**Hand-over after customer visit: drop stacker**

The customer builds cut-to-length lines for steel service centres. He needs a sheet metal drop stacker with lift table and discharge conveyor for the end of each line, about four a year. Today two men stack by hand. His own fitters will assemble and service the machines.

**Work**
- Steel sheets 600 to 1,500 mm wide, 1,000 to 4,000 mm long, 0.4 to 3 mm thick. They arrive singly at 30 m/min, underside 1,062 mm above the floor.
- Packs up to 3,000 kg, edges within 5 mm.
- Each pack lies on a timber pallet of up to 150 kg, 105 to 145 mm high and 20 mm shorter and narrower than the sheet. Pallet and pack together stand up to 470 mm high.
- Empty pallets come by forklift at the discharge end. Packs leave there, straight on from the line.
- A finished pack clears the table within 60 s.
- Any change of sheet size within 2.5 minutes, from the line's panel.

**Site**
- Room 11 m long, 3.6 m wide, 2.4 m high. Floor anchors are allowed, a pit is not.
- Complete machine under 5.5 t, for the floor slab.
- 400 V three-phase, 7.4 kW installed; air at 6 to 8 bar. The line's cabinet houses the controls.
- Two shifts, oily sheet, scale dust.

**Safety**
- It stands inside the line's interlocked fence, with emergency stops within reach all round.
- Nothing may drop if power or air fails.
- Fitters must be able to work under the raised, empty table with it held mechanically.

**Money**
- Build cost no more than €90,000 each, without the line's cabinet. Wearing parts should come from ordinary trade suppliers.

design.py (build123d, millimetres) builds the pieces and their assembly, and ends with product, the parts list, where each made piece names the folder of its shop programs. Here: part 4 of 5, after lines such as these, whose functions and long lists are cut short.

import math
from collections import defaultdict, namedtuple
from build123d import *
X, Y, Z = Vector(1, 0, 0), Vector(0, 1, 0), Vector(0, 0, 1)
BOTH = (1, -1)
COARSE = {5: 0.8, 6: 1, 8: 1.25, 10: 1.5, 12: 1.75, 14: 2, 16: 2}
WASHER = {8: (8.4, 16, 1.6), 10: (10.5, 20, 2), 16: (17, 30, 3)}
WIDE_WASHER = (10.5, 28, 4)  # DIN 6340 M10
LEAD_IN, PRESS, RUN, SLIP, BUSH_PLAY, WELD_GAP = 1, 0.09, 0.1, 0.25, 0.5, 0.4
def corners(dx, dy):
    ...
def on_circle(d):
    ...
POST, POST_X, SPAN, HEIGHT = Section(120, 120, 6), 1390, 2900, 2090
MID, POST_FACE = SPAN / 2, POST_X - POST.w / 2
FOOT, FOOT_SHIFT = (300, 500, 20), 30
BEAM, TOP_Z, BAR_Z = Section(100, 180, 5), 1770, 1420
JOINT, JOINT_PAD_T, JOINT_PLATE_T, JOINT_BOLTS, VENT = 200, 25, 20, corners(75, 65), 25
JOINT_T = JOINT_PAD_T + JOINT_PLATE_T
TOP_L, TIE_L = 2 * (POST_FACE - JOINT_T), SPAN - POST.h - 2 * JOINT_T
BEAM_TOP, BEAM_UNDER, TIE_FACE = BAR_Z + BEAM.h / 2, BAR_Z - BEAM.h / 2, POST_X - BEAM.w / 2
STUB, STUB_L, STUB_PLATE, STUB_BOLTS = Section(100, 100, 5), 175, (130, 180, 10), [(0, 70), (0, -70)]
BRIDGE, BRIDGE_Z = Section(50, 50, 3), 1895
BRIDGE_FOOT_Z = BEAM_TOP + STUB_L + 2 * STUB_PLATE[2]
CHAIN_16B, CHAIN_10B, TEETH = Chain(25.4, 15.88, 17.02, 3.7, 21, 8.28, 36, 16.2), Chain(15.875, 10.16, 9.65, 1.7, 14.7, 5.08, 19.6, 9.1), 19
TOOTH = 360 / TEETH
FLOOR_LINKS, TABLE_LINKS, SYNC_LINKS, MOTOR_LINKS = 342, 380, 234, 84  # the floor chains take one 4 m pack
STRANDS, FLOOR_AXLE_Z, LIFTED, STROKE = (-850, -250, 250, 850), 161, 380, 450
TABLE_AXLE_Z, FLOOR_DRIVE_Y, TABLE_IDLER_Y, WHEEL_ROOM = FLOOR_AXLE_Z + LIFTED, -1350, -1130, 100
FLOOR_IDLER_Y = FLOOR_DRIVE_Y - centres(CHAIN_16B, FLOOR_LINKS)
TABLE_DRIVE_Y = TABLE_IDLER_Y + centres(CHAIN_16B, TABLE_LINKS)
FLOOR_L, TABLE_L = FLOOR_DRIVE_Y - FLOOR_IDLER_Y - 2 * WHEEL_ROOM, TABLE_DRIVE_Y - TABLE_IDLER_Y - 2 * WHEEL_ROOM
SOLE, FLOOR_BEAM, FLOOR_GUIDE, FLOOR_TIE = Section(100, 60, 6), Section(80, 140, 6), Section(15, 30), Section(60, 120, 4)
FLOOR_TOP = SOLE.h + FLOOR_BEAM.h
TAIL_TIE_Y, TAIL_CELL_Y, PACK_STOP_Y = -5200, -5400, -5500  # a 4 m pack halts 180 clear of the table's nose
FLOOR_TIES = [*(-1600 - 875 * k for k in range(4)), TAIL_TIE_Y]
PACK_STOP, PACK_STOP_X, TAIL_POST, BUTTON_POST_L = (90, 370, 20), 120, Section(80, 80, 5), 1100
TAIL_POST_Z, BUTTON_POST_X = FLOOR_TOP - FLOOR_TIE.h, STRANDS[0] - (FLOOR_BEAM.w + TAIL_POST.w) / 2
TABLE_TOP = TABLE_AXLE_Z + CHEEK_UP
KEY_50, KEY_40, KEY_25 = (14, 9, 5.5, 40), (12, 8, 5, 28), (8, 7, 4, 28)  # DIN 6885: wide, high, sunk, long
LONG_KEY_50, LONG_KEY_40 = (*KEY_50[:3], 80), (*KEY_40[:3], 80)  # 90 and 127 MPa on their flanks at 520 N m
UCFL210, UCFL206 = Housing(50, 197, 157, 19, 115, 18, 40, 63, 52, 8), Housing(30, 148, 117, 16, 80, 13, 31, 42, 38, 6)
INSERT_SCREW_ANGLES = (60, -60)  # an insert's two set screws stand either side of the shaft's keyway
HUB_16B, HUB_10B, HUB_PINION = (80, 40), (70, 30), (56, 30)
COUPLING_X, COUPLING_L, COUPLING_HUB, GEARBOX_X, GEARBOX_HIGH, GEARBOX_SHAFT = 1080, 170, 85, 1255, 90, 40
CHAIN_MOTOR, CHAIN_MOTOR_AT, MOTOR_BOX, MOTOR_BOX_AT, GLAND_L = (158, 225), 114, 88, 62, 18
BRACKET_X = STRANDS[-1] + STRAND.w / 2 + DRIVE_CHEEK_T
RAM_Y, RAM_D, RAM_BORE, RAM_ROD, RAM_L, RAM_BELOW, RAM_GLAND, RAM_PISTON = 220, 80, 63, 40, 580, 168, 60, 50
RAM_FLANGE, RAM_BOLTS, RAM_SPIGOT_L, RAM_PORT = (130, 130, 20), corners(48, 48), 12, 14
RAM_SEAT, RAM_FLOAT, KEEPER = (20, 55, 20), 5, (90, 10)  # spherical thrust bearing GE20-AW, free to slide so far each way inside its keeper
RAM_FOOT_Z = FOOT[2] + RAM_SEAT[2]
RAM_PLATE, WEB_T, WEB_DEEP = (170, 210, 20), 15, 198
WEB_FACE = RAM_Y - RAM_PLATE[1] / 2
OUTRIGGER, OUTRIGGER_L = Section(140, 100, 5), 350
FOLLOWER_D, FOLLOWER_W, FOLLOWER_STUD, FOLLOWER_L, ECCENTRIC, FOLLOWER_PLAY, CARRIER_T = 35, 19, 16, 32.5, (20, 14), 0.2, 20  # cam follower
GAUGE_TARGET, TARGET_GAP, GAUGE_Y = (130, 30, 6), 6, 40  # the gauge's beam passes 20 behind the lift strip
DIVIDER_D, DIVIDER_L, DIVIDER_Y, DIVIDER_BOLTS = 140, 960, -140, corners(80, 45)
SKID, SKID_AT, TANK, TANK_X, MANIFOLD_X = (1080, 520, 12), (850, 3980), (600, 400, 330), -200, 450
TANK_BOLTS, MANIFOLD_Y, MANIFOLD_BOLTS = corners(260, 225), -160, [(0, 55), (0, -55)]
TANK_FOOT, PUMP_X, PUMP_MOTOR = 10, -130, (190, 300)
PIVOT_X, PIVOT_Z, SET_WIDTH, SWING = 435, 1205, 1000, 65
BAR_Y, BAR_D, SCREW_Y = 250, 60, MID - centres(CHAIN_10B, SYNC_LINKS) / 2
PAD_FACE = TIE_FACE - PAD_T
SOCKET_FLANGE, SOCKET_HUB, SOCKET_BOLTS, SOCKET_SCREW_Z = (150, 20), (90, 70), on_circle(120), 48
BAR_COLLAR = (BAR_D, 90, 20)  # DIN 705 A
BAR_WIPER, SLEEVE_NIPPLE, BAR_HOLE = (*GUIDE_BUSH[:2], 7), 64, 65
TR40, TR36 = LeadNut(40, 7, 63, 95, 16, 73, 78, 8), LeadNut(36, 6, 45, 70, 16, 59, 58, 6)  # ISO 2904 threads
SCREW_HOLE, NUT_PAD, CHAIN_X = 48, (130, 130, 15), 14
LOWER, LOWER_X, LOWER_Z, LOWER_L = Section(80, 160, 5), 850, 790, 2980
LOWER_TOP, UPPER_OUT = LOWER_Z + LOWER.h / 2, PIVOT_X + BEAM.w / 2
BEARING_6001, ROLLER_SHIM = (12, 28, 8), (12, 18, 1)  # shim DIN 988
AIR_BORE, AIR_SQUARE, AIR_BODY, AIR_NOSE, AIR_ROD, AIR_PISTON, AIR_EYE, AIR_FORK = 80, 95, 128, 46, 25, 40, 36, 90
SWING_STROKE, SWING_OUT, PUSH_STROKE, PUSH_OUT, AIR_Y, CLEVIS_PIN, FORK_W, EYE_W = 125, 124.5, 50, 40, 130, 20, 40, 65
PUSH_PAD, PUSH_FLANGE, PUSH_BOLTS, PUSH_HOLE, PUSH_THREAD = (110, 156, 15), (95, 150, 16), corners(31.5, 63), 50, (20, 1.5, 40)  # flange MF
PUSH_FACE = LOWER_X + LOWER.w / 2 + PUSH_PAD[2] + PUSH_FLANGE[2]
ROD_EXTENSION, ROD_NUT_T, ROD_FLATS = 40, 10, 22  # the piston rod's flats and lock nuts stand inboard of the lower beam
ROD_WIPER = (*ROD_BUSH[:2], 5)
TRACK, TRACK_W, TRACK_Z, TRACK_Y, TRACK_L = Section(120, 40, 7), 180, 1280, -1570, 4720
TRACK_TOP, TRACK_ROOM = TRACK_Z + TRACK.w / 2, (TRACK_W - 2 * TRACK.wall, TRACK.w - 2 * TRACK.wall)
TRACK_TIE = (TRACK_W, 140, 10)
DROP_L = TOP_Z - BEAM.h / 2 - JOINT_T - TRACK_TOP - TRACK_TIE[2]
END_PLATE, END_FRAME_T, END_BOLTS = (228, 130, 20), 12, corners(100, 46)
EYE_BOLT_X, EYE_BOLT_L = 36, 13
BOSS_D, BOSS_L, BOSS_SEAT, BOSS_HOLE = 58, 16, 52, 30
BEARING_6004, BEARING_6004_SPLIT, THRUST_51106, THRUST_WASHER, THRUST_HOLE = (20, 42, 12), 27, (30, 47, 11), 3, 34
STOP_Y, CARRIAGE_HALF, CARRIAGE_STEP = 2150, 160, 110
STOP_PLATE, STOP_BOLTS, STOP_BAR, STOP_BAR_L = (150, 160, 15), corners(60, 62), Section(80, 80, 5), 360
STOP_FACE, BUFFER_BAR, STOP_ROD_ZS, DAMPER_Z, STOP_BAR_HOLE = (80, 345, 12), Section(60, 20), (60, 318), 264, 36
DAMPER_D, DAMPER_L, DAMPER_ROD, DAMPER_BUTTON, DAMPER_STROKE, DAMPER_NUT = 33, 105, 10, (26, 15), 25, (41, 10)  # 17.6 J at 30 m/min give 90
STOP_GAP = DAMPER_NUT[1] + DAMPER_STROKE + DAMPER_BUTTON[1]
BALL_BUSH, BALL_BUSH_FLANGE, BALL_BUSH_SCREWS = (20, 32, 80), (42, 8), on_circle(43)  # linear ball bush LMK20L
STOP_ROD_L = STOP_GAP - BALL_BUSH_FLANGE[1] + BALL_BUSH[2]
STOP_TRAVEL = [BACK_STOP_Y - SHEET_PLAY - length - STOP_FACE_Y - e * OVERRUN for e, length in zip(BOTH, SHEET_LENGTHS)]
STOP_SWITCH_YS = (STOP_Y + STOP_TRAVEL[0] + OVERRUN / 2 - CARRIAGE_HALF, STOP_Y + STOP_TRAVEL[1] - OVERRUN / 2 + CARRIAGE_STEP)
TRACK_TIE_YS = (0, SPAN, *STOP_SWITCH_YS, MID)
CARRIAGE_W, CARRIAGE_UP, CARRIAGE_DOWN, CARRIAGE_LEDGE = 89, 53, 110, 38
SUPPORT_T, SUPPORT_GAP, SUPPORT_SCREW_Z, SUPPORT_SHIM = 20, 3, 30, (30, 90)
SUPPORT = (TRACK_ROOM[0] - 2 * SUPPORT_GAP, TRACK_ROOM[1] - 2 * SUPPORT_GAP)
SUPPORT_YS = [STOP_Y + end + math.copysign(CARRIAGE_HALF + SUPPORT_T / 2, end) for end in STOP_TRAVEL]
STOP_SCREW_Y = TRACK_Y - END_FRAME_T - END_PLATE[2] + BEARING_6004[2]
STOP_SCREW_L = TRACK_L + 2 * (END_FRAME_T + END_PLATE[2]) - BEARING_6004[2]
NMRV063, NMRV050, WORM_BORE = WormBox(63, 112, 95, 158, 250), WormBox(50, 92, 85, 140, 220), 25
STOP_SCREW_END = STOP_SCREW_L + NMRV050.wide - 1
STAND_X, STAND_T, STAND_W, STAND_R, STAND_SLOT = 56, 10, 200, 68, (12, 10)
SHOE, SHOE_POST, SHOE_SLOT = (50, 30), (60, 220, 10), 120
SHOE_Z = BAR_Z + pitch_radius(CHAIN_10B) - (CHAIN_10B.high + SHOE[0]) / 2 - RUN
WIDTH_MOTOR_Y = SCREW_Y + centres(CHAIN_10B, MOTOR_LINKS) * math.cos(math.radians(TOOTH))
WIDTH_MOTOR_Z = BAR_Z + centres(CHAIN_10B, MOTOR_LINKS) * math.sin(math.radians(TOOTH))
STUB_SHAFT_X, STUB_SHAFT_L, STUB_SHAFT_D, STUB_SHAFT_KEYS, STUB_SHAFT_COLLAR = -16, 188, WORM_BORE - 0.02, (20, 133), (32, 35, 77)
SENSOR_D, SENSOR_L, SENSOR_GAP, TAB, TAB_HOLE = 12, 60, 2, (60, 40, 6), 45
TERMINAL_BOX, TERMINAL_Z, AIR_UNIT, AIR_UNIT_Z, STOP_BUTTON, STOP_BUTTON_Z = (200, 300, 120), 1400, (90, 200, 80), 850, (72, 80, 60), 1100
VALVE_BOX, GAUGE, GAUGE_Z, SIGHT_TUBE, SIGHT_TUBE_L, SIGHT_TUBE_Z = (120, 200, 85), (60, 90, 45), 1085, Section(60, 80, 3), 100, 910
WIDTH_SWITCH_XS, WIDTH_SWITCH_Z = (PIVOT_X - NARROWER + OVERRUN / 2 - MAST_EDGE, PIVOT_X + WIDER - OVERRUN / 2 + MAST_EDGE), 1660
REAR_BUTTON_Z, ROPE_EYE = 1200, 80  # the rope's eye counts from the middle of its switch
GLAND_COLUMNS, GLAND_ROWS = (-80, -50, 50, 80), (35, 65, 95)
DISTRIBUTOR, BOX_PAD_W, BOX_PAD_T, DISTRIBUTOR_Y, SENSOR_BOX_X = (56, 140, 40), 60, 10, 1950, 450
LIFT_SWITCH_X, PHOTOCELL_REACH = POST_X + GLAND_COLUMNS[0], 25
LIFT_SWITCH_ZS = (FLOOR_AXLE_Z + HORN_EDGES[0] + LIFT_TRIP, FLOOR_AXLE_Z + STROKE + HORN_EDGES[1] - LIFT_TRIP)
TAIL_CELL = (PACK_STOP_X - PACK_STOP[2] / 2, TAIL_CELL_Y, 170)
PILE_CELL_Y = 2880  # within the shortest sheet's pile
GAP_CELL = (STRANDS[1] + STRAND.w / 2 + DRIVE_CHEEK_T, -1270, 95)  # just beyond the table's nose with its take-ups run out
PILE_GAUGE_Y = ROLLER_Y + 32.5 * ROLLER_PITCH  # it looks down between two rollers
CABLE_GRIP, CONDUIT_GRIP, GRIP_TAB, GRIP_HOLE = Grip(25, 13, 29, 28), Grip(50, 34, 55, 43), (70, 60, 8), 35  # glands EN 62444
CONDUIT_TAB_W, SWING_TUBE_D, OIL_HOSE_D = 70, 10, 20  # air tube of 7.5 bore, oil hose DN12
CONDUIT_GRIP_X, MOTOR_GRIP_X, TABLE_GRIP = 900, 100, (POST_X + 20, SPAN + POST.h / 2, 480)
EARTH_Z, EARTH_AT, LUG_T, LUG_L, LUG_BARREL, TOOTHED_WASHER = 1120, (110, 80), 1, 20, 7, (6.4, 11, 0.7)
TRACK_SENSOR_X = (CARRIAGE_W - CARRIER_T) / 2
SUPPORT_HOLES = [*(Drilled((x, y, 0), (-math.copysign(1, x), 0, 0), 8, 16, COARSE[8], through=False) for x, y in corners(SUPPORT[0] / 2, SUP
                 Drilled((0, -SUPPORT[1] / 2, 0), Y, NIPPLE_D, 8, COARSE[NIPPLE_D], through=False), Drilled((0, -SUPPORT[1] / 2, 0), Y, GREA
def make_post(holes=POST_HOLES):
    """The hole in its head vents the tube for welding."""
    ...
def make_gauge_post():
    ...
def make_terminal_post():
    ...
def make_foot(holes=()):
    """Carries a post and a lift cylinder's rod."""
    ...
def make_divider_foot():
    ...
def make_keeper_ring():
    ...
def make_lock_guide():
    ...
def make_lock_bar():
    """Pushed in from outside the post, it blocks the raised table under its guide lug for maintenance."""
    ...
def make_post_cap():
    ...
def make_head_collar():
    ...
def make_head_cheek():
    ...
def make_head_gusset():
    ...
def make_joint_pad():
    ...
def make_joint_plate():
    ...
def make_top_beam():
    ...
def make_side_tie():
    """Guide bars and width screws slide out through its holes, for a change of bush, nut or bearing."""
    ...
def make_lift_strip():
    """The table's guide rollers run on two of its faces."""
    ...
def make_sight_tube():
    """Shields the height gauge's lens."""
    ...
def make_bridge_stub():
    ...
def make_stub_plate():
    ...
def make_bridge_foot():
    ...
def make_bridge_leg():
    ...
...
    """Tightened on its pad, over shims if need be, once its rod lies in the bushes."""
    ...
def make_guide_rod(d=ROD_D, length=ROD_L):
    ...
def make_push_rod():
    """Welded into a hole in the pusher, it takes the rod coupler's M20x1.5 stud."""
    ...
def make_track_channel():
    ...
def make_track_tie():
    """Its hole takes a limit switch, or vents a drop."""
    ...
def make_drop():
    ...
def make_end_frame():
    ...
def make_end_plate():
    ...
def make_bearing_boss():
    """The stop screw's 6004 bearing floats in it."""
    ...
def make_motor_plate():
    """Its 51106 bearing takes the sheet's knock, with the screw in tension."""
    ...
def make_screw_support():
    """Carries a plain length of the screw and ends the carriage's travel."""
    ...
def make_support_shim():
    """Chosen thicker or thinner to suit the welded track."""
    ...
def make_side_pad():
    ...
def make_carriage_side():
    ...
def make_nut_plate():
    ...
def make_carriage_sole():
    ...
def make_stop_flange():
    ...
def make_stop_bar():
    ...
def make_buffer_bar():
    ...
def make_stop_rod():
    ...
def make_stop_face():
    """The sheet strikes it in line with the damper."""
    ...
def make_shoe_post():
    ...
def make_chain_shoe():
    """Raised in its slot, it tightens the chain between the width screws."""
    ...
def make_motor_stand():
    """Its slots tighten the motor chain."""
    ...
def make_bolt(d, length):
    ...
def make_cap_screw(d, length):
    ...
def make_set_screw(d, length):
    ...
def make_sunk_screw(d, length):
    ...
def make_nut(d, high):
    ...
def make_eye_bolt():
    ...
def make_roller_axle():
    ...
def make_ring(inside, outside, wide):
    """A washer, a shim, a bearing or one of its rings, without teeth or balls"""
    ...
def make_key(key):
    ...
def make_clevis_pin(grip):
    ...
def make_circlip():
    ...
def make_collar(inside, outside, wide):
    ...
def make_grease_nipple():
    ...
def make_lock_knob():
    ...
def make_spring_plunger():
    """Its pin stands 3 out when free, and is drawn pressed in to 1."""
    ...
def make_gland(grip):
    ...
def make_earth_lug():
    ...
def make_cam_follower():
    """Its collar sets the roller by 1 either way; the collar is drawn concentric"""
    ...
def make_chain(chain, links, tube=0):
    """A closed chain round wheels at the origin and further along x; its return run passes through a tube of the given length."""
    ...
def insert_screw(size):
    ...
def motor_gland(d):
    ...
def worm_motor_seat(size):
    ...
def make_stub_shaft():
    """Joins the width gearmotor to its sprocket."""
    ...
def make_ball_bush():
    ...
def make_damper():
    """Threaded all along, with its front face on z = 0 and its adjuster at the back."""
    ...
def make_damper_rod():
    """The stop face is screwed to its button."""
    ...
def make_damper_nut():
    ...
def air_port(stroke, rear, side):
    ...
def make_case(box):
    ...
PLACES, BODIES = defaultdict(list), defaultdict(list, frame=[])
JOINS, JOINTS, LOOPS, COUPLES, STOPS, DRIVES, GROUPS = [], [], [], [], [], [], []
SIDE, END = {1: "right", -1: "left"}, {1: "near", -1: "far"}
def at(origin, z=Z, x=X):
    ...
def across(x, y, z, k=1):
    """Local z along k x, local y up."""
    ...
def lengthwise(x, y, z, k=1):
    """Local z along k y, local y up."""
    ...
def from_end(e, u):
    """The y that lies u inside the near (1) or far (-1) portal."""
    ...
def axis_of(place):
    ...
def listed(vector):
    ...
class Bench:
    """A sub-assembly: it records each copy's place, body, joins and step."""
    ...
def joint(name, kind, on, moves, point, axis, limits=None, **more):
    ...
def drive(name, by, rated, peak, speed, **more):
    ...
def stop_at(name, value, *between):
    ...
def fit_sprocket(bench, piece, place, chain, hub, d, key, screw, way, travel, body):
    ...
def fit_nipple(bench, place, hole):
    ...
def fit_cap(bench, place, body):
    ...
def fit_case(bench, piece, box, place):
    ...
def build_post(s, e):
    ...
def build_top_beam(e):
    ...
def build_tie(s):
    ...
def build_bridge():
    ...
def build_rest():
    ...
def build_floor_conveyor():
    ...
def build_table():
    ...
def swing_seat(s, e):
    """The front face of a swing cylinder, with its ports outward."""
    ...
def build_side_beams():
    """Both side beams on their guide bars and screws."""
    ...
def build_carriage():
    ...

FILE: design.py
def fit_support(bench, e, y):
    support, place = Bench(f"{END[e]} screw support"), lengthwise(0, y, TRACK_Z)
    plate = support.put("Screw support", place)
    support.put("Screw bush", place * Pos(0, 0, -SUPPORT_T / 2), Y, 30, press=plate)
    fit_nipple(support, place, SUPPORT_HOLES[-1])
    for k in BOTH:
        support.put("Support shim", across(k * (SUPPORT[0] + SUPPORT_GAP) / 2, y, TRACK_Z), k * X, 20)
    bench.take(support, -e * Y, 850)
    for k in BOTH:
        bench.screws("Bolt M8x20", across(k * TRACK_W / 2, y, TRACK_Z, k), [(0, j * SUPPORT_SCREW_Z) for j in BOTH])
    return plate

def build_central_beam():
    bench = Bench("central beam")
    channels = [bench.put("Track channel", at((-TRACK_W / 2, TRACK_Y, TRACK_Z), Y, Z))]
    ties = [bench.put("Track tie", Pos(0, y, TRACK_TOP + TRACK_TIE[2] / 2), Z, weld=channels) for y in TRACK_TIE_YS]
    channels.append(bench.put("Track channel", at((TRACK_W / 2, TRACK_Y, TRACK_Z), Y, -Z), -Z, weld=ties))
    for tie, y in zip(ties[:2], TRACK_TIE_YS):
        foot = at((0, y, TRACK_TOP + TRACK_TIE[2]), Z, Y)
        drop = bench.put("Drop", foot, Z, weld=tie)
        bench.put("Joint plate", foot * Pos(0, 0, DROP_L + JOINT_PLATE_T / 2), Z, weld=drop)
    front, rear = lengthwise(0, TRACK_Y - END_FRAME_T, TRACK_Z, -1), lengthwise(0, TRACK_Y + TRACK_L + END_FRAME_T, TRACK_Z)
    for end in (front, rear):
        bench.put("End frame", end * Pos(0, 0, -END_FRAME_T / 2), axis_of(end), weld=channels)
    bench.put("Motor stand", across(STAND_X, WIDTH_MOTOR_Y, WIDTH_MOTOR_Z), Z, weld=channels[1])
    shoe = across(-CHAIN_X - SHOE[1] / 2, MID, SHOE_Z)
    bench.put("Shoe post", across(shoe.position.X - SHOE_POST[2] / 2, MID, TRACK_TOP + TRACK_TIE[2]), Z, weld=ties[-1])
    bench.put("Chain shoe", shoe, X, 20)
    for piece, place, z, travel in (("Bolt M10x55", shoe, SHOE[1], 60), ("Nut M10", shoe * Rot(180, 0, 0), SHOE_POST[2], 20)):
        bench.screws("Washer M10", place, z=z, travel=20)
        bench.screws(piece, place, z=z + WASHER[10][2], travel=travel)
    fit_case(bench, "Height gauge", GAUGE, at((TRACK_W / 2, PILE_GAUGE_Y, TRACK_Z), X, Z))

    carriage, side, nut = build_carriage()
    bench.take(carriage, Y, 1250)
    joint("end stop", "slide", "frame", "end stop", (0, STOP_Y, TRACK_Z), Y, STOP_TRAVEL)
    stop_at("end stop", STOP_TRAVEL[0], side, fit_support(bench, 1, SUPPORT_YS[0]))
    place = lengthwise(0, STOP_SCREW_Y, TRACK_Z)
    screw = bench.put("Stop screw", place, Y, 4800, "stop screw")
    stop_at("end stop", STOP_TRAVEL[1], side, fit_support(bench, -1, SUPPORT_YS[1]))
    joint("stop screw", "hinge", "frame", "stop screw", place.position, Y)
    COUPLES.append({"follows": "stop screw", "drive": "end stop", "ratio": -360 / TR36.lead, "between": [screw, nut], "unit": True})

    cover = Bench("end plate")
    plate = cover.put("End plate", front * Pos(0, 0, END_PLATE[2] / 2))
    cover.put("Bearing boss", place * Pos(0, 0, -BEARING_6004[2] - BOSS_L), -Y, 30, glue=plate)
    cover.put("Eye bolt", Pos(-EYE_BOLT_X, TRACK_Y - END_FRAME_T - END_PLATE[2] / 2, TRACK_Z + END_PLATE[1] / 2), Z, 20)
    cover.unit("Boss bearing outer ring", "Boss bearing inner ring", place * Pos(0, 0, -BEARING_6004[2]), ("frame", "stop screw"), Y, 30)
    JOINS.append(["Boss bearing inner ring-1", screw, "press"])
    geared, seat = Bench("stop drive"), rear * Pos(0, 0, END_PLATE[2])
    geared.put("Motor plate", rear * Pos(0, 0, END_PLATE[2] / 2))
    thrust = seat * Pos(0, 0, -THRUST_51106[2])
    geared.step([geared.copy("Thrust bearing housing washer", thrust), geared.copy("Thrust bearing shaft washer", thrust * Pos(0, 0, THRUST_WASHER), "stop screw")], Y, 20)
    by = [geared.copy("Stop gearmotor", seat * Rot(0, 0, -90)), geared.copy("Stop gearmotor output", seat, "stop screw")]
    geared.step(by, Y)
    geared.screws("Cap screw M8x30", rear * Rot(180, 0, 0), on_circle(NMRV050.circle))
    for part, end in ((cover, front), (geared, rear)):
        bench.take(part, axis_of(end), 150)
        bench.screws("Cap screw M10x30", end, END_BOLTS, END_PLATE[2])
    bench.put("Key 8x7", place * Pos(0, WORM_BORE / 2 - KEY_25[2], STOP_SCREW_END - KEY_25[3] / 2), Y, 40, "stop screw")
    fit_cap(bench, seat * Pos(0, 0, NMRV050.wide), "stop screw")
    drive("end stop", by, 4000, 7000, 28, brake=True)  # 11 N m at 280 rpm
    for y in STOP_SWITCH_YS:
        bench.put("Proximity switch", Pos(TRACK_SENSOR_X, y, TRACK_Z + CARRIAGE_UP + SENSOR_GAP), Z, 30)
        bench.screws("Sensor nut", Pos(TRACK_SENSOR_X, y, TRACK_TOP + TRACK_TIE[2]), travel=SENSOR_L)
    return bench


def build_stop_bar():
    bench, top = Bench("stop bar", "end stop"), TRACK_Z - CARRIAGE_DOWN - 2 * STOP_PLATE[2]
    bar = bench.put("Stop bar", Pos(0, STOP_Y, top - STOP_BAR_L))
    bench.put("Stop flange", Pos(0, STOP_Y, top + STOP_PLATE[2] / 2), Z, weld=bar)
    bench.put("Buffer bar", Pos(0, STOP_Y + (STOP_BAR.h + BUFFER_BAR.h) / 2, top - STOP_BAR_L), Y, weld=bar)
    seat = lengthwise(0, STOP_Y + STOP_BAR.h / 2 + BUFFER_BAR.h, top - STOP_BAR_L)
    nose = seat * Pos(0, DAMPER_Z, DAMPER_NUT[1])
    damper = bench.unit("Damper", "Damper rod", nose, (bench.body, "stop face"), Y, 130)
    bench.screws("Damper nut", nose, z=-DAMPER_NUT[1], travel=60)
    face, spots = Bench("stop face", "stop face"), [(0, z) for z in STOP_ROD_ZS]
    face.put("Stop face", seat * Pos(0, STOP_FACE[1] / 2, STOP_GAP + STOP_FACE[2] / 2))
    for spot in spots:
        bench.put("Ball bush", seat * Pos(*spot), Y)
        bench.screws("Cap screw M5x16", seat * Pos(*spot), BALL_BUSH_SCREWS, BALL_BUSH_FLANGE[1], 20)
        face.put("Stop rod", seat * Pos(*spot, STOP_GAP) * Rot(180, 0, 0), -Y, 20)
    face.screws("Countersunk screw M10x30", seat, spots, STOP_GAP + STOP_FACE[2])
    bench.take(face, Y, STOP_ROD_L)
    bench.screws("Countersunk screw M10x20", seat, [(0, DAMPER_Z)], STOP_GAP + STOP_FACE[2], body=face.body)
    joint("stop face", "slide", bench.body, face.body, nose.position, Y, (-DAMPER_STROKE, 0), holds_by="load")
    for value in JOINTS[-1]["range"]:
        stop_at("stop face", value, *damper)
    return bench


def build_width_drive():
    bench, seat = Bench("width drive", "width motor"), across(STAND_X + STAND_T / 2, WIDTH_MOTOR_Y, WIDTH_MOTOR_Z)
    shaft = across(STUB_SHAFT_X, WIDTH_MOTOR_Y, WIDTH_MOTOR_Z)
    bench.put("Stub shaft", shaft)
    bench.put("Key 8x7", shaft * Pos(0, WORM_BORE / 2 - KEY_25[2], STUB_SHAFT_KEYS[1]), Z, 20)
    by = bench.unit("Width gearmotor", "Width gearmotor output", seat, ("frame", bench.body), X, 130)
    fit_cap(bench, seat * Pos(0, 0, NMRV063.wide), bench.body)
    joint(bench.body, "hinge", "frame", bench.body, seat.position, X)
    drive("right width", by, 6000, 10000, 16)  # 44 N m at 140 rpm, shared by both beams; the threads lock themselves
    return bench


def build_power_pack():
    bench, top = Bench("power pack"), Pos(*SKID_AT, SKID[2])
    skid = bench.put("Skid", top * Pos(0, 0, -SKID[2] / 2))
    bench.put("Valve guard", top * Pos(MANIFOLD_X, MANIFOLD_Y - 90, 0), Z, weld=skid)
    for piece, place, spots in (("Power pack", top * Pos(TANK_X, 0, 0), TANK_BOLTS), ("Lift valve", top * Pos(MANIFOLD_X, MANIFOLD_Y, 0), MANIFOLD_BOLTS)):
        bench.put(piece, place, Z, 500)
        bench.screws("Bolt M10x20", place, spots, TANK_FOOT, 25)
    return bench


def build_machine():
    site = Bench("machine")
    site.take(build_table())
    for s, e in corners(1, 1):
        post, foot = build_post(s, e)
        site.take(post, s * X, 400)
        x, y, ram = s * POST_X, from_end(e, RAM_Y), Bench(f"{END[e]} {SIDE[s]} ram")
        seat = at((x, y, TABLE_TOP + RAM_PLATE[2]), Z, e * X)
        by = [ram.copy("Lift piston rod", Pos(x, y, RAM_FOOT_Z)), ram.copy("Lift cylinder", seat, "table")]
        ram.step(by)
        ram.put("Ram seat", Pos(x, y, FOOT[2]), -Z, 30, press=by[0], rests=foot)
        site.take(ram, Z, 650)
        site.screws("Bolt M12x35", seat, RAM_BOLTS, RAM_FLANGE[2], body="table")
    # Four cylinders at 50 bar, relief at 60 bar; one is named for the four, and the brake is the seated lowering valve
    drive("lift", by, 62000, 74000, 40, brake=True)
    stop_at("lift", STROKE - LIFTED, *by)
    site.take(build_rest(), -Y, 500)
    for s in BOTH:
        site.take(build_tie(s), s * X, 300)
        for e in BOTH:
            site.screws("Bolt M16x40", lengthwise(s * POST_X, MID - e * TIE_L / 2, BAR_Z, e), JOINT_BOLTS, sidelong=True)
    beams, sprockets = build_side_beams()
    site.take(beams, Z, 1500)
    for s, e in corners(1, 1):
        socket = across(s * PAD_FACE, from_end(e, BAR_Y), BAR_Z, -s)
        site.screws("Bolt M12x35", socket, SOCKET_BOLTS, SOCKET_FLANGE[1], sidelong=True)
        site.set_screw(10, 12, socket, BAR_D / 2, SOCKET_SCREW_Z)
        site.screws("Bolt M14x30", across(s * PAD_FACE, from_end(e, SCREW_Y), BAR_Z, -s), [(k * UCFL206.holes / 2, 0) for k in BOTH], UCFL206.flange)
    for e in BOTH:
        site.take(build_top_beam(e), -e * Y, 300)
        for s in BOTH:
            site.screws("Bolt M16x40", across(s * TOP_L / 2, from_end(e, 0), TOP_Z, -s), JOINT_BOLTS, sidelong=True)
    site.take(build_central_beam(), path=[-300 * Z, 5200 * Y])
    for e in BOTH:
        site.screws("Bolt M16x40", at((0, from_end(e, 0), TOP_Z - BEAM.h / 2 - JOINT_T), -Z, Y), JOINT_BOLTS, sidelong=True)
    site.take(build_stop_bar(), -Y, 300)
    site.screws("Cap screw M10x30", at((0, STOP_Y, TRACK_Z - CARRIAGE_DOWN - 2 * STOP_PLATE[2]), -Z), STOP_BOLTS, body="end stop")

    site.take(build_width_drive(), X)
    for piece, z in (("Washer M8", 0), ("Cap screw M8x25", WASHER[8][2])):
        site.screws(piece, across(STAND_X - STAND_T / 2, WIDTH_MOTOR_Y, WIDTH_MOTOR_Z, -1), on_circle(NMRV063.circle), z)
    pinion = fit_sprocket(site, "Motor sprocket", across(CHAIN_X, WIDTH_MOTOR_Y, WIDTH_MOTOR_Z, -1), CHAIN_10B, HUB_PINION, WORM_BORE, KEY_25, 8, -X, 50, "width motor")
    for piece, k, slope, follower, wheel in (("Screw chain", -1, 0, "far screw", sprockets[-1, -1]), ("Motor chain", 1, TOOTH, "width motor", pinion)):
        chain = site.copy(piece, across(k * CHAIN_X, SCREW_Y, BAR_Z) * Rot(0, 0, slope))
        site.steps.append({"put": [chain], "in_place": "threaded"})
        COUPLES.append({"follows": follower, "drive": "near screw", "between": [wheel, sprockets[1, k]], "belt": chain})

    site.take(build_bridge(), Z)
    for s in BOTH:
        site.screws("Bolt M10x20", Pos(s * POST_X, MID, BRIDGE_FOOT_Z), STUB_BOLTS)
    site.take(build_floor_conveyor(), -Y, 300)
    site.take(build_power_pack(), Y, 300)
    site.put("Flow divider", Pos(POST_X, DIVIDER_Y, FOOT[2]), -Y, 200)
    site.screws("Bolt M12x35", Pos(POST_X, DIVIDER_Y, FOOT[2]), DIVIDER_BOLTS, 20)
    fit_case(site, "Height gauge", GAUGE, across(-POST_FACE, GAUGE_Y, GAUGE_Z))
    fit_case(site, "Stop button", STOP_BUTTON, across(POST_X + POST.w / 2, SPAN, STOP_BUTTON_Z))
    for x, y in ((POST_X, 0), (-POST_X, 0), (-POST_X, SPAN)):
        fit_case(site, "Stop button", STOP_BUTTON, lengthwise(x, y + POST.h / 2, REAR_BUTTON_Z))
    fit_case(site, "Air unit", AIR_UNIT, lengthwise(POST_X, SPAN + POST.h / 2, AIR_UNIT_Z))
    fit_case(site, "Terminal box", TERMINAL_BOX, lengthwise(POST_X, SPAN + POST.h / 2, TERMINAL_Z))
    return GROUPS + site.steps


# Cables and hoses
def run(body, d, *points):
    """A way along straight lines, with each corner rounded to four diameters where there is room."""
    points = [Vector(p) for p in points]
    legs = [b - a for a, b in zip(points, points[1:])]
    ways = [leg.normalized() for leg in legs]
    wanted = [0, *(max(4 * d * math.tan(math.radians(a.get_angle(b)) / 2), d) for a, b in zip(ways, ways[1:])), 0]
    room = [min(1, 0.94 * leg.length / max(a + b, 1)) for leg, a, b in zip(legs, wanted, wanted[1:])]
    spots = [(points[0], ways[0])]
    for k in range(1, len(legs)):
        cut = wanted[k] * min(room[k - 1], room[k])
        spots += [(points[k] - ways[k - 1] * cut, ways[k - 1]), (points[k] + ways[k] * cut, ways[k])]
    return [[body, listed(spot), listed(way)] for spot, way in [*spots, (points[-1], ways[-1])]]


def lay_cables():
    cables = []

    def cable(d, *points, body="frame", finish="black rubber", then=None):
        cables.append({"d": d, "finish": finish, "through": run(body, d, *points) + (run(then[0], d, *then[1:]) if then else [])})

    def gland(column, row, z):
        """From a gland of the terminal box straight up or down to z."""
        x, y = POST_X + GLAND_COLUMNS[column], SPAN + POST.h / 2 + GLAND_ROWS[row]
        return (x, y, TERMINAL_Z + math.copysign(TERMINAL_BOX[1] / 2 + GLAND_L, z - TERMINAL_Z)), (x, y, z)

    def up_the_bridge(s, lane, d):
        """From a valve box, behind the bridge's leg, onto its bar."""
        y, top = MID + 16 * lane, BRIDGE_Z + (BRIDGE.h + d) / 2 + 0.5
        return ((s * (POST_X + VALVE_BOX[0] / 2), y + 60, 1275), (s * 1520, y + 60, 1275), (s * 1520, y + 110, 1420),
                (s * 1390, y + 140, 1700), (s * 1390, y + 140, top), (s * 1150, y, top))

    def over_the_bridge(d, lane):
        cable(d, *up_the_bridge(1, lane, d), *up_the_bridge(-1, lane, d)[::-1])

    def worm_gland(seat, size):
        return (seat * worm_motor_seat(size) * Pos(motor_gland(size.motor))).position

    def chain_gland(y, z):
        return (across(GEARBOX_X + CHAIN_MOTOR_AT, y, z) * Pos(motor_gland(CHAIN_MOTOR[0]))).position

    # Motors
    end = chain_gland(FLOOR_DRIVE_Y, FLOOR_AXLE_Z)
    cable(13, *gland(0, 2, 28), (1200, 3055, 28), (1100, 3000, 7), (1100, -900, 7), (912, -1200, 7), (912, -1550, 7), (1390, -1560, 7), (1465, -1570, 50), (1460, -1540, 160), end - Y * 70, end)
    end = chain_gland(TABLE_DRIVE_Y, TABLE_AXLE_Z)
    grip = Vector(TABLE_GRIP) + Y * GRIP_HOLE
    cable(13, *gland(3, 1, 690), grip + Z * 90, grip - Z * 80, then=("table", end - Y * 30, end))
    end = Vector(SKID_AT[0] + TANK_X + PUMP_X, SKID_AT[1], SKID[2] + TANK_FOOT + TANK[2]) + motor_gland(PUMP_MOTOR[0])
    cable(14, *gland(3, 2, 700), (1520, 3055, 500), (1520, 3055, 28), (1520, 3170, 28), (1520, 3270, 8), (1520, 3570, 8), (end.X - 150, 3570, 8), (end.X - 150, 3700, 30), (end.X - 150, end.Y, 30), end - X * 150, end)
    end = worm_gland(across(STAND_X + STAND_T / 2, WIDTH_MOTOR_Y, WIDTH_MOTOR_Z), NMRV063)
    grip_y = MID + BRIDGE.w / 2 + GRIP_HOLE
    cable(12, *gland(3, 0, 1625), (1470, 2780, 1625), (1390, 2550, BEAM_TOP + 7), (1390, MID + 156, BEAM_TOP + 7), *up_the_bridge(1, 1, 12)[-2:], (400, MID + 16, BRIDGE_Z + 32),
          (300, grip_y, BRIDGE_Z + 32), (180, grip_y, BRIDGE_Z), (-40, grip_y, BRIDGE_Z), (-40, grip_y, end.Z), end - X * 92, end)
    end = worm_gland(lengthwise(0, STOP_SCREW_Y + STOP_SCREW_L, TRACK_Z) * Rot(0, 0, -90), NMRV050)
    cable(12, *gland(1, 1, 1840), (1240, 3025, 1840), (1120, 2957, 1840), (0, 2957, 1840), (end.X, end.Y - 60, 1780), end - Y * 60, end)

    # Earth: the portal from the terminal box, each conveyor from its motor's protective core
    lug = Vector(POST_X - LUG_L, SPAN + (POST.h + LUG_BARREL + LUG_T) / 2, EARTH_Z)
    cable(5, *gland(1, 0, 1200), lug + (-30, 0, 40), lug - X * 30, lug, finish="green plastic")
    for y, z in ((FLOOR_DRIVE_Y, FLOOR_AXLE_Z), (TABLE_DRIVE_Y, TABLE_AXLE_Z)):
        start = chain_gland(y, z) + Y * (MOTOR_BOX + GLAND_L)
        lug = Vector(BRACKET_X + LUG_L, y, z - GEARBOX_HIGH + (LUG_BARREL + LUG_T) / 2) + EARTH_AT
        cable(5, start, start + Y * 55, (1340, y + 98, z), (1130, y + 98, z - 50), lug + X * 40, lug, body="frame" if z == FLOOR_AXLE_Z else "table", finish="green plastic")

    # Valves and stop buttons on the frame
    valve = Vector(SKID_AT[0] + MANIFOLD_X, SKID_AT[1] + MANIFOLD_Y, SKID[2])
    cable(7, *gland(2, 2, 24), (1440, 3170, 24), (1440, 3250, 4), (1440, 3470, 4), (1440, 3530, 22), (1440, 3930, 22), valve + (0, 110, 22), valve + (0, 110, 300), valve + (0, 47, 300))
    cable(6, *gland(2, 1, 1100), (1420, 3020, 1020), (1420, 3020, AIR_UNIT_Z + AIR_UNIT[1] / 2))
    box_end = MID + VALVE_BOX[1] / 2
    cable(10, *gland(0, 0, 1170), (1310, 2760, 1170), (1355, 2600, 1323), (1355, 1750, 1323), (1355, 1650, 1275), (1355, box_end, 1275))
    over_the_bridge(10, 0)
    cable(7, *gland(3, 0, STOP_BUTTON_Z), (POST_X + GLAND_COLUMNS[3], SPAN + STOP_BUTTON[0] / 2, STOP_BUTTON_Z))
    button_x, button_y, button_half = POST_X + POST.w / 2 + 20, POST.h / 2 + 30, STOP_BUTTON[0] / 2

    def to_near_button(s):
        return (s * 1448, 150, 1110), (s * POST_X, button_y, 1110), (s * POST_X, button_y, REAR_BUTTON_Z - STOP_BUTTON[1] / 2)

    cable(7, (button_x, SPAN - button_half, STOP_BUTTON_Z), (button_x, 2780, STOP_BUTTON_Z), (1446, 2400, 1480), (1445, 1300, 1480), (1454, 800, 1480), (1454, 480, 1480), *to_near_button(1))
    cable(7, *gland(0, 2, 1875), (1240, 3055, 1875), (1120, 2930, 1865), (-1120, 2930, 1865), (-1250, 3020, 1865), (-POST_X, 3020, 1800),
          (-POST_X, SPAN + button_y, 1320), (-POST_X, SPAN + button_y, REAR_BUTTON_Z + STOP_BUTTON[1] / 2))
    cable(7, (-POST_X - button_half, SPAN + button_y, REAR_BUTTON_Z), (-button_x, SPAN + button_y, REAR_BUTTON_Z), (-button_x, 2780, REAR_BUTTON_Z), (-1445, 2400, 1480),
          (-1445, 480, 1480), *to_near_button(-1))

    box = Vector(0, FLOOR_TIES[0] + FLOOR_TIE.w / 2 + BOX_PAD_T + DISTRIBUTOR[2] / 2, FLOOR_TOP - (FLOOR_TIE.h + DISTRIBUTOR[0]) / 2)

    def to_floor_box(x):
        return (x, box.Y, 5), box + X * x

    cable(8, *gland(1, 2, 70), (1340, 3110, 26), (1200, 3110, 26), (1070, 3040, 5), (1070, -880, 5), (960, -1060, 5), (45, -1060, 5), *to_floor_box(45))
    tail = Vector(TAIL_CELL) + (-TAB_HOLE, 0, PHOTOCELL_REACH - SENSOR_L)
    cable(5, tail, (tail.X, tail.Y, 5), *to_floor_box(15))
    gap = Vector(GAP_CELL) + (TAB_HOLE, 0, PHOTOCELL_REACH - SENSOR_L)
    cable(5, gap, (gap.X, gap.Y, 5), *to_floor_box(-45))
    button = Vector(BUTTON_POST_X, TAIL_TIE_Y - TAIL_POST.h / 2 - 20, STOP_BUTTON_Z - STOP_BUTTON[1] / 2)
    cable(7, button, (button.X, button.Y, 260), (-960, button.Y, 120), (-960, button.Y, 5), (-960, FLOOR_IDLER_Y, 5), (-30, FLOOR_IDLER_Y, 5), *to_floor_box(-15))
    switch = Vector(TAIL_POST.w / 2 - BUTTON_POST_X, TAIL_TIE_Y, STOP_BUTTON_Z)
    start = switch + (20, 0, -STOP_BUTTON[1] / 2)
    cable(7, start, (start.X, start.Y, 5), (start.X, FLOOR_IDLER_Y, 5), (80, FLOOR_IDLER_Y, 5), *to_floor_box(30))
    # The emergency stop's rope; its tensioner and clamp are left out
    rope, hold = switch + (STOP_BUTTON[2] / 2, ROPE_EYE, 0), Vector(-BUTTON_POST_X, FLOOR_TIES[0], STOP_BUTTON_Z)
    cable(4, rope, rope + (hold - rope) * 1.015, finish="red plastic")

    # Gauges and limit switches
    cable(5, (-1360, SPAN - box_end, 1285), (-1360, 1280, 1285), (-1360, 1200, 1326), (-1360, 520, 1326), (-1345, 380, 1260), (-1310, 150, 1250), (-1305, 120, GAUGE_Z), (-1305, GAUGE_Y + GAUGE[0] / 2, GAUGE_Z))
    switch_y = SPAN + OUTRIGGER.w - WEB_FACE + CARRIER_T + SENSOR_GAP + SENSOR_L
    cable(5, *gland(0, 1, LIFT_SWITCH_ZS[1]), (LIFT_SWITCH_X, switch_y, LIFT_SWITCH_ZS[1]))
    cable(5, *gland(1, 1, 320), (LIFT_SWITCH_X, 3032, LIFT_SWITCH_ZS[0]), (LIFT_SWITCH_X, switch_y, LIFT_SWITCH_ZS[0]))
    hub_y, hub_z = SPAN + BEAM.w / 2 + 35, TOP_Z - DISTRIBUTOR[0] / 2
    cable(8, *gland(0, 1, TOP_Z), (1240, 3025, TOP_Z), (1120, 2956, TOP_Z), (700, 2956, TOP_Z), (600, hub_y, TOP_Z), (SENSOR_BOX_X + DISTRIBUTOR[1] / 2, hub_y, TOP_Z))

    def to_sensor_box(socket, z):
        return (SENSOR_BOX_X + 25 * socket, hub_y, z), (SENSOR_BOX_X + 25 * socket, hub_y, hub_z)

    for x, socket in zip(WIDTH_SWITCH_XS, (1, 2)):
        cable(5, (x, SPAN - AIR_Y + STUB.w / 2 + SENSOR_GAP + SENSOR_L, WIDTH_SWITCH_Z), (x, hub_y, WIDTH_SWITCH_Z), *to_sensor_box(socket, WIDTH_SWITCH_Z))
    top, z = TRACK_Z + CARRIAGE_UP + SENSOR_GAP + SENSOR_L, TRACK_TOP + TRACK_TIE[2] + 4
    near, far = ([(TRACK_SENSOR_X, y, top), (TRACK_SENSOR_X, y, top + 25), (78, y, top + 25), (78, y, z)] for y in STOP_SWITCH_YS)
    cable(5, *near, (78, -140, z), (106, -70, z), (106, 56, z), (106, 56, TOP_Z), (1040, 56, TOP_Z), (1050, 60, 1640), (1120, 100, 1550), (1230, 150, 1520),
          (1360, 240, BEAM_TOP + 4), (1446, 600, BEAM_TOP + 4), (1446, 1200, 1290), (1420, 1270, 1275), (1420, SPAN - box_end, 1275))
    cable(5, *far, (78, 2760, z), (95, 2830, z), (95, 3008, z), (95, 3008, 1710), *to_sensor_box(-2, 1710))
    cable(5, (104, PILE_GAUGE_Y, TRACK_Z + GAUGE[0] / 2), (104, PILE_GAUGE_Y, z), (104, 3016, z), (104, 3016, 1695), *to_sensor_box(-1, 1695))

    # Oil
    ports = [Vector(POST_X + 80, DIVIDER_Y + 20, 70 + 30 * k) for k in range(5)]
    rod_z, rod_x, laid = RAM_FOOT_Z + RAM_PORT, POST_X + RAM_ROD / 2 - 2, OIL_HOSE_D / 2 + 1
    for z in (90, 170):
        cable(OIL_HOSE_D, (SKID_AT[0] + TANK_X + TANK[0] / 2, valve.Y + 15, z), (valve.X - 130, valve.Y + 15, z), (valve.X - 40, valve.Y + 15, z))
    cable(OIL_HOSE_D, valve + (40, 15, 80), (1640, valve.Y + 15, 90), (1640, 3600, laid), (1640, 900, laid), (1520, 400, ports[4].Z), (1510, 60, ports[4].Z), ports[4] + Y * 60, ports[4])
    cable(OIL_HOSE_D, ports[0], ports[0] + Y * 130, (1520, 110, rod_z), (1520, RAM_Y, rod_z), (rod_x, RAM_Y, rod_z))
    cable(OIL_HOSE_D, ports[3], ports[3] + Y * 60, (1500, 60, ports[3].Z), (1500, 360, ports[3].Z), (1600, 900, laid), (1600, SPAN - RAM_Y - 200, laid), (1600, SPAN - RAM_Y, rod_z), (rod_x, SPAN - RAM_Y, rod_z))
    for port, e, x in ((ports[1], 1, 1500), (ports[2], -1, 1560)):
        y, over = from_end(e, RAM_Y), from_end(e, 640)
        cable(OIL_HOSE_D, port, port + Y * 60, (1500, 60, port.Z), (1500, 300, port.Z), (x, 520, laid), (x, over, laid), (-1150, over, laid), (-1150, y, laid), (-1270, y, rod_z), (RAM_ROD / 2 - 2 - POST_X, y, rod_z))

    # Air, and the leads that travel with the side beams
    cable(16, (POST_X + AIR_UNIT[0] / 2, 2990, 900), (1520, 2990, 900), (1520, 2990, 1275), (1520, 2780, 1275), (1385, 2560, 1320), (1385, 1800, 1320), (1385, 1680, 1275), (1385, box_end, 1275))
    over_the_bridge(16, -1)
    for s in BOTH:
        beam, lid = f"{SIDE[s]} beam", Vector(s * PIVOT_X, DISTRIBUTOR_Y, BEAM_TOP + BOX_PAD_T + DISTRIBUTOR[2])
        cable(CONDUIT_GRIP.cable, (s * 1430, box_end, 1275), (s * 1468, MID + 270, 1275), (s * 1468, MID + 270, 1560), (s * 1440, grip_y, BRIDGE_Z),
              (s * 640, grip_y, BRIDGE_Z), (s * 500, grip_y + 110, BRIDGE_Z), then=(beam, lid + Z * 30, lid))

        def over_the_hanger(y):
            return (s * 520, y, 1535), (s * 650, y, 1420), (s * 700, y, 1305), (s * 962, y, 1265), (s * 962, y, 930)

        for e in BOTH:
            def lane(k, u):
                start = lid + (s * 18 * (k // 2 - 1), -e * DISTRIBUTOR[1] / 2, -8 - 14 * (k % 2))
                x = s * (PIVOT_X - 35 + 14 * k)
                return start, start - e * 40 * Y, (x, start.Y - e * 140, BEAM_TOP + 5), (x, from_end(e, u + 70), BEAM_TOP + 5), (x, from_end(e, u), 1535)

            swing, push = swing_seat(s, e), across(s * PUSH_FACE, from_end(e, AIR_Y), LOWER_Z, s)
            groove = AIR_SQUARE / 2 - 2
            for k, (d, spot) in enumerate(((SWING_TUBE_D, air_port(SWING_STROKE, False, X)), (4, (groove, 0, 125)), (SWING_TUBE_D, air_port(SWING_STROKE, True, X)))):
                port, u = (swing * Pos(spot)).position, 380 + 20 * k
                cable(d, *lane(k, u), (s * 520, from_end(e, u), 1540), body=beam, then=(f"{SIDE[s]} {END[e]} cylinder", port + (s * 42, e * 60, 25), port + s * 42 * X, port))
            for k, (d, spot) in enumerate(((8, air_port(PUSH_STROKE, False, Y)), (4, (0, groove, 90)), (8, air_port(PUSH_STROKE, True, Y))), 3):
                port, u = (push * Pos(spot)).position, 440 + 15 * k
                cable(d, *lane(k, u), *over_the_hanger(from_end(e, u)), (s * (940 + 12 * k), from_end(e, 400), 900), (port.X, port.Y, 900), port, body=beam)
        if s > 0:
            eye = Vector(LOWER_X + SENSOR_L - PHOTOCELL_REACH, PILE_CELL_Y, LOWER_TOP + TAB_HOLE)
            start = lid + (DISTRIBUTOR[0] / 2, 0, -20)
            cable(5, start, start + X * 35, (495, 2150, 1535), *over_the_hanger(2215), (966, 2300, 880), (966, 2470, 880), (870, 2540, LOWER_TOP + 4), (870, 2770, LOWER_TOP + 4), eye + (35, -50, -20), eye + X * 35, eye, body=beam)
    return cables


# Materials, finishes and bought units
STEEL, STRONG_STEEL, SHAFT_STEEL, BRONZE = "mild steel S235", "structural steel S355", "steel C45", "phosphor bronze"
GROUND_STEEL, ACETAL = "hardened shaft steel", "acetal (POM)"
BLUE, YELLOW, GREY, SLATE, PALE, BLACK, OILED = "#2468e8 paint", "#f7ac08 paint", "#6b625e paint", "#262d3d paint", "#b9b5ab paint", "black paint", "blackened steel"
IDLER = "idler sprocket 16B-1, 19 hardened teeth, on sealed ball bearings, bore 30"
CHAIN_DRIVE = "helical gear motor 400 V 1.1 kW, 75:1, with brake"
WIDTH_DRIVE = "worm gear motor size 063, 400 V 0.75 kW, 10:1, hollow shaft 25, with encoder"
STOP_DRIVE = "worm gear motor size 050, 400 V 0.37 kW, 5:1, hollow shaft 25, with brake and encoder"
WIDTH_SCREW = "lead screw Tr40x7, right and left hand, machined ends, with two bronze flange nuts and their grease nipples"
STOP_SCREW = "lead screw Tr36x6, plain journals 30, machined ends, with bronze flange nut and its grease nipple"
SWING_CYLINDER = "air cylinder ISO 15552 80x125, cushioned, with rear clevis, rod fork and reed switches"
PUSH_CYLINDER = "air cylinder ISO 15552 80x50, rod extended by 40, with flange MF1 and reed switches"
LIFT_CYLINDER = "hydraulic cylinder 63/40x450, single-acting, with middle flange, breather and hose-burst valve, fed through the rod"
DAMPER = "adjustable hydraulic shock absorber M33x1.5, stroke 25, 150 J, returned by 45 to 90 N, with tapped button"
SHAFT_BEARING = "flange ball bearing unit UCFL210, sealed"
BOSS_BEARING = "ball bearing 6004-2RS, sealed, greased for life"


def made(folder, material, finish):
    return {"folder": folder, "material": material, "finish": finish}


def bought(name, finish=None, grams=None, threads=None, **more):
    return {key: value for key, value in {"bought": name, "finish": finish, "grams": grams, "threads": threads, **more}.items() if value}


def thread(male, d, start, end, pitch=0):
    return {"male": male, "d": d, "pitch": pitch or COARSE[d], "from": listed(start), "to": listed(end)}


def locked_thread(hole):
    """A fine thread in a made piece, against which a lock nut bears."""
    return {"threads": [thread(False, hole.d, hole.at, Vector(hole.at) + hole.along * hole.depth, hole.pitch)]}


def side_thread(d, inside, outside, z):
    return thread(False, d, (0, outside, z), (0, inside, z))


def hub_thread(screw, d, key, hub):
    return side_thread(screw, d / 2 - key[2] + key[1], hub[0] / 2, hub[1] / 2)


def insert_threads(size):
    ways, middle = [Y.rotate(Axis.Z, angle) for angle in INSERT_SCREW_ANGLES], Z * insert_screw(size)
    return [thread(False, size.screw, middle + way * size.ring / 2, middle + way * size.bore / 2) for way in ways]


def face_threads(size):
    return [thread(False, 8, (x, y, 0), (x, y, 16)) for x, y in on_circle(size.circle)]


def copies(name, piece):
    return [place * piece for place in PLACES[name]]


if __name__ == "__main__":
    order = build_machine()
    assembly = Compound(children=[
        *copies("Post", make_post()),  # Post
        *copies("Gauge post", make_gauge_post()),  # Gauge post
        *copies("Terminal post", make_terminal_post()),  # Terminal post
        *copies("Foot", make_foot()),  # Foot
        *copies("Divider foot", make_divider_foot()),  # Divider foot
        *copies("Keeper ring", make_keeper_ring()),  # Keeper ring
        *copies("Lock guide", make_lock_guide()),  # Lock guide
        *copies("Lock bar", make_lock_bar()),  # Lock bar
        *copies("Post cap", make_post_cap()),  # Post cap
        *copies("Head collar", make_head_collar()),  # Head collar
        *copies("Head gusset", make_head_gusset()),  # Head gusset
        *copies("Joint pad", make_joint_pad()),  # Joint pad
        *copies("Joint plate", make_joint_plate()),  # Joint plate
        *copies("Stub plate", make_stub_plate()),  # Stub plate
        *copies("Bridge foot", make_bridge_foot()),  # Bridge foot
        *copies("Bar pad", make_bar_pad()),  # Bar pad
        *copies("Bearing pad", make_bearing_pad()),  # Bearing pad
        *copies("Sensor tab", make_sensor_tab()),  # Sensor tab
        *copies("Skid", make_skid()),  # Skid
        *copies("Track tie", make_track_tie()),  # Track tie
        *copies("End frame", make_end_frame()),  # End frame
        *copies("Motor stand", make_motor_stand()),  # Motor stand
        *copies("Valve box pad", make_valve_box_pad()),  # Valve box pad
        *copies("Cable tab", make_cable_tab()),  # Cable tab
        *copies("Conduit tab", make_conduit_tab()),  # Conduit tab
        *copies("Shoe post", make_shoe_post()),  # Shoe post
        *copies("Head cheek", make_head_cheek()),  # Head cheek
        *copies("Top beam", make_top_beam()),  # Top beam
        *copies("Side tie", make_side_tie()),  # Side tie
        *copies("Drop", make_drop()),  # Drop
        *copies("Lift strip", make_lift_strip()),  # Lift strip
        *copies("Sight tube", make_sight_tube()),  # Sight tube

        *copies("Bridge stub", make_bridge_stub()),  # Bridge stub
        *copies("Bridge leg", make_bridge_leg()),  # Bridge leg
        *copies("Bridge bar", make_bridge_bar()),  # Bridge bar
        *copies("Valve guard", make_valve_guard()),  # Valve guard
        *copies("Sole", make_sole()),  # Sole
        *copies("Floor beam", make_floor_beam()),  # Floor beam
        *copies("Floor guide", make_floor_guide()),  # Floor guide
        *copies("Outer floor tie", make_floor_tie()),  # Outer floor tie
        *copies("Middle floor tie", make_middle_floor_tie()),  # Middle floor tie
        *copies("Anchor tab", make_anchor_tab()),  # Anchor tab
        *copies("Deck", make_deck()),  # Deck
        *copies("Pack stop", make_pack_stop()),  # Pack stop
        *copies("Button post", make_button_post()),  # Button post
        *copies("Rope post", make_rope_post()),  # Rope post
        *copies("Bracket foot", make_bracket_foot()),  # Bracket foot
        *copies("Floor idler cheek", make_tail_cheek()),  # Floor idler cheek
        *copies("Floor take-up lug", make_take_up_lug()),  # Floor take-up lug
        *copies("Floor drive cheek", make_drive_cheek()),  # Floor drive cheek
        *copies("Floor motor bracket", make_motor_bracket()),  # Floor motor bracket
        *copies("Floor bracket rib", make_bracket_rib()),  # Floor bracket rib
        *copies("Table idler cheek", make_idler_cheek()),  # Table idler cheek
        *copies("Table take-up lug", make_take_up_lug()),  # Table take-up lug
        *copies("Table drive cheek", make_drive_cheek()),  # Table drive cheek
        *copies("Table motor bracket", make_motor_bracket()),  # Table motor bracket
        *copies("Table bracket rib", make_bracket_rib()),  # Table bracket rib
        *copies("Table rest", make_table_rest()),  # Table rest
        *copies("Rest foot", make_rest_foot()),  # Rest foot
        *copies("Tail photocell tab", make_sensor_tab()),  # Tail photocell tab
        *copies("Gap photocell tab", make_sensor_tab()),  # Gap photocell tab
        *copies("Floor box pad", make_box_pad()),  # Floor box pad
        *copies("Gauge target", make_gauge_target()),  # Gauge target
        *copies("Idler axle", make_idler_axle()),  # Idler axle
        *copies("Table strand", make_table_strand()),  # Table strand
        *copies("Strand nose", make_strand_nose()),  # Strand nose
        *copies("Strand spacer", make_strand_spacer()),  # Strand spacer
        *copies("Strand tail", make_strand_tail()),  # Strand tail
        *copies("Table guide", make_table_guide()),  # Table guide
        *copies("Outer table tie", make_table_tie()),  # Outer table tie
        *copies("Middle table tie", make_middle_table_tie()),  # Middle table tie
        *copies("Ballast plate", make_ballast_plate()),  # Ballast plate
        *copies("Pallet stop", make_pallet_stop()),  # Pallet stop
        *copies("Lift web", make_lift_web()),  # Lift web
        *copies("Outrigger", make_outrigger()),  # Outrigger
        *copies("Ram plate", make_ram_plate()),  # Ram plate
        *copies("Guide horn", make_guide_horn()),  # Guide horn
        *copies("Guide lug", make_guide_lug()),  # Guide lug
        *copies("Nut pad", make_nut_pad()),  # Nut pad
        *copies("Hanger", make_hanger()),  # Hanger
        *copies("Hanger web", make_hanger_web()),  # Hanger web
        *copies("Mast cap", make_mast_cap()),  # Mast cap
        *copies("Mast lug", make_mast_lug()),  # Mast lug
        *copies("Hook", make_hook()),  # Hook
        *copies("Lever", make_lever()),  # Lever
        *copies("Cylinder pad", make_cylinder_pad()),  # Cylinder pad
        *copies("Photocell tab", make_sensor_tab()),  # Photocell tab
        *copies("Distributor pad", make_box_pad()),  # Distributor pad
        *copies("Sensor box pad", make_box_pad()),  # Sensor box pad
        *copies("Shaft bracket", make_shaft_bracket()),  # Shaft bracket
        *copies("Guide bar", make_guide_bar()),  # Guide bar
        *copies("Bar socket", make_bar_socket()),  # Bar socket
        *copies("Upper beam half", make_upper_beam_half()),  # Upper beam half
        *copies("Guide sleeve", make_guide_sleeve()),  # Guide sleeve
        *copies("Rod sleeve", make_rod_sleeve()),  # Rod sleeve
        *copies("Guide bush", make_guide_bush()),  # Guide bush
        *copies("Rod bush", make_rod_bush()),  # Rod bush
        *copies("Screw bush", make_screw_bush()),  # Screw bush
        *copies("Lower beam", make_lower_beam()),  # Lower beam
        *copies("Mast", make_mast()),  # Mast
        *copies("Shaft cap", make_shaft_cap()),  # Shaft cap
        *copies("Hub", make_hub()),  # Hub
        *copies("Roller rail", make_roller_rail()),  # Roller rail
        *copies("Roller", make_roller()),  # Roller
        *copies("Pusher bar", make_pusher_bar()),  # Pusher bar
        *copies("Pusher back", make_pusher_back()),  # Pusher back
        *copies("Pusher lip", make_pusher_lip()),  # Pusher lip
        *copies("Back stop", make_back_stop()),  # Back stop
        *copies("Rod pad", make_rod_pad()),  # Rod pad
        *copies("Rod flange", make_rod_flange()),  # Rod flange
        *copies("Guide rod", make_guide_rod()),  # Guide rod
        *copies("Push rod", make_push_rod()),  # Push rod
        *copies("Track channel", make_track_channel()),  # Track channel
        *copies("End plate", make_end_plate()),  # End plate
        *copies("Motor plate", make_motor_plate()),  # Motor plate
        *copies("Screw support", make_screw_support()),  # Screw support
        *copies("Support shim", make_support_shim()),  # Support shim
        *copies("Side pad", make_side_pad()),  # Side pad
        *copies("Bearing boss", make_bearing_boss()),  # Bearing boss
        *copies("Carriage side", make_carriage_side()),  # Carriage side
        *copies("Nut plate", make_nut_plate()),  # Nut plate
        *copies("Carriage sole", make_carriage_sole()),  # Carriage sole
        *copies("Stop flange", make_stop_flange()),  # Stop flange
        *copies("Stop bar", make_stop_bar()),  # Stop bar
        *copies("Buffer bar", make_buffer_bar()),  # Buffer bar
        *copies("Stop face", make_stop_face()),  # Stop face
        *copies("Stop rod", make_stop_rod()),  # Stop rod
        *copies("Chain shoe", make_chain_shoe()),  # Chain shoe
        *copies("Stub shaft", make_stub_shaft()),  # Stub shaft
        *copies("Bolt M8x20", make_bolt(8, 20)),  # Bolt M8x20
        *copies("Bolt M10x20", make_bolt(10, 20)),  # Bolt M10x20
        *copies("Bolt M10x25", make_bolt(10, 25)),  # Bolt M10x25
        *copies("Bolt M10x55", make_bolt(10, 55)),  # Bolt M10x55
        *copies("Bolt M12x35", make_bolt(12, 35)),  # Bolt M12x35
        *copies("Bolt M12x100", make_bolt(12, 100)),  # Bolt M12x100
        *copies("Bolt M14x30", make_bolt(14, 30)),  # Bolt M14x30
        *copies("Bolt M16x35", make_bolt(16, 35)),  # Bolt M16x35
        *copies("Bolt M16x40", make_bolt(16, 40)),  # Bolt M16x40
        *copies("Cap screw M5x16", make_cap_screw(5, 16)),  # Cap screw M5x16
        *copies("Cap screw M6x12", make_cap_screw(6, 12)),  # Cap screw M6x12
        *copies("Cap screw M6x25", make_cap_screw(6, 25)),  # Cap screw M6x25
        *copies("Cap screw M8x25", make_cap_screw(8, 25)),  # Cap screw M8x25
        *copies("Cap screw M8x30", make_cap_screw(8, 30)),  # Cap screw M8x30
        *copies("Cap screw M10x25", make_cap_screw(10, 25)),  # Cap screw M10x25
        *copies("Cap screw M10x30", make_cap_screw(10, 30)),  # Cap screw M10x30
        *copies("Set screw M6x6", make_set_screw(6, 6)),  # Set screw M6x6
        *copies("Set screw M8x8", make_set_screw(8, 8)),  # Set screw M8x8
        *copies("Set screw M8x12", make_set_screw(8, 12)),  # Set screw M8x12
        *copies("Set screw M10x12", make_set_screw(10, 12)),  # Set screw M10x12
        *copies("Set screw M10x16", make_set_screw(10, 16)),  # Set screw M10x16
        *copies("Lock nut", make_nut(12, 6)),  # Lock nut
        *copies("Follower nut", make_nut(FOLLOWER_STUD, 8)),  # Follower nut
        *copies("Sensor nut", make_nut(SENSOR_D, 6)),  # Sensor nut
        *copies("Roller axle", make_roller_axle()),  # Roller axle
        *copies("Nut M10", make_nut(10, 8.4)),  # Nut M10
        *copies("Rod nut", make_nut(PUSH_THREAD[0], ROD_NUT_T)),  # Rod nut
        *copies("Countersunk screw M10x20", make_sunk_screw(10, 20)),  # Countersunk screw M10x20
        *copies("Countersunk screw M10x30", make_sunk_screw(10, 30)),  # Countersunk screw M10x30
        *copies("Washer M8", make_ring(*WASHER[8])),  # Washer M8
        *copies("Washer M10", make_ring(*WASHER[10])),  # Washer M10
        *copies("Washer M16", make_ring(*WASHER[16])),  # Washer M16
        *copies("Wide washer M10", make_ring(*WIDE_WASHER)),  # Wide washer M10
        *copies("Roller shim", make_ring(*ROLLER_SHIM)),  # Roller shim
        *copies("Roller bearing", make_ring(*BEARING_6001)),  # Roller bearing
        *copies("Thrust bearing housing washer", make_ring(THRUST_51106[0] + 2, THRUST_51106[1], THRUST_WASHER)),  # Thrust bearing housing washer
        *copies("Thrust bearing shaft washer", make_ring(*THRUST_51106[:2], THRUST_51106[2] - THRUST_WASHER)),  # Thrust bearing shaft washer
        *copies("Ram seat", make_ring(*RAM_SEAT)),  # Ram seat
        *copies("Guide wiper", make_ring(*BAR_WIPER)),  # Guide wiper
        *copies("Rod wiper", make_ring(*ROD_WIPER)),  # Rod wiper
        *copies("Grease nipple", make_grease_nipple()),  # Grease nipple
        *copies("Lock knob", make_lock_knob()),  # Lock knob
        *copies("Spring plunger", make_spring_plunger()),  # Spring plunger
        *copies("Ball bush", make_ball_bush()),  # Ball bush
        *copies("Damper", make_damper()),  # Damper
        *copies("Damper rod", make_damper_rod()),  # Damper rod
        *copies("Damper nut", make_damper_nut()),  # Damper nut
        *copies("Cable gland", make_gland(CABLE_GRIP)),  # Cable gland
        *copies("Conduit gland", make_gland(CONDUIT_GRIP)),  # Conduit gland
        *copies("Toothed washer", make_ring(*TOOTHED_WASHER)),  # Toothed washer
        *copies("Earth lug", make_earth_lug()),  # Earth lug
        *copies("Boss bearing outer ring", make_ring(BEARING_6004_SPLIT + 2 * RUN, *BEARING_6004[1:])),  # Boss bearing outer ring
        *copies("Boss bearing inner ring", make_ring(BEARING_6004[0], BEARING_6004_SPLIT, BEARING_6004[2])),  # Boss bearing inner ring
        *copies("Key 14x9", make_key(KEY_50)),  # Key 14x9
        *copies("Key 12x8", make_key(KEY_40)),  # Key 12x8
        *copies("Key 8x7", make_key(KEY_25)),  # Key 8x7
        *copies("Coupling key", make_key(LONG_KEY_50)),  # Coupling key
        *copies("Gearbox key", make_key(LONG_KEY_40)),  # Gearbox key
        *copies("Hub key", make_key(LONG_KEY_50)),  # Hub key
        *copies("Eye pin", make_clevis_pin(EYE_W)),  # Eye pin
        *copies("Fork pin", make_clevis_pin(FORK_W)),  # Fork pin
        *copies("Circlip", make_circlip()),  # Circlip
        *copies("Stop collar", make_collar(*BAR_COLLAR)),  # Stop collar
        *copies("Eye bolt", make_eye_bolt()),  # Eye bolt
        *copies("Distributor", make_case(DISTRIBUTOR)),  # Distributor
        *copies("Sensor box", make_case(DISTRIBUTOR)),  # Sensor box
        *copies("Cam follower", make_cam_follower()),  # Cam follower
        *copies("Floor chain", make_chain(CHAIN_16B, FLOOR_LINKS, FLOOR_L)),  # Floor chain
        *copies("Table chain", make_chain(CHAIN_16B, TABLE_LINKS, TABLE_L)),  # Table chain
        *copies("Screw chain", make_chain(CHAIN_10B, SYNC_LINKS)),  # Screw chain
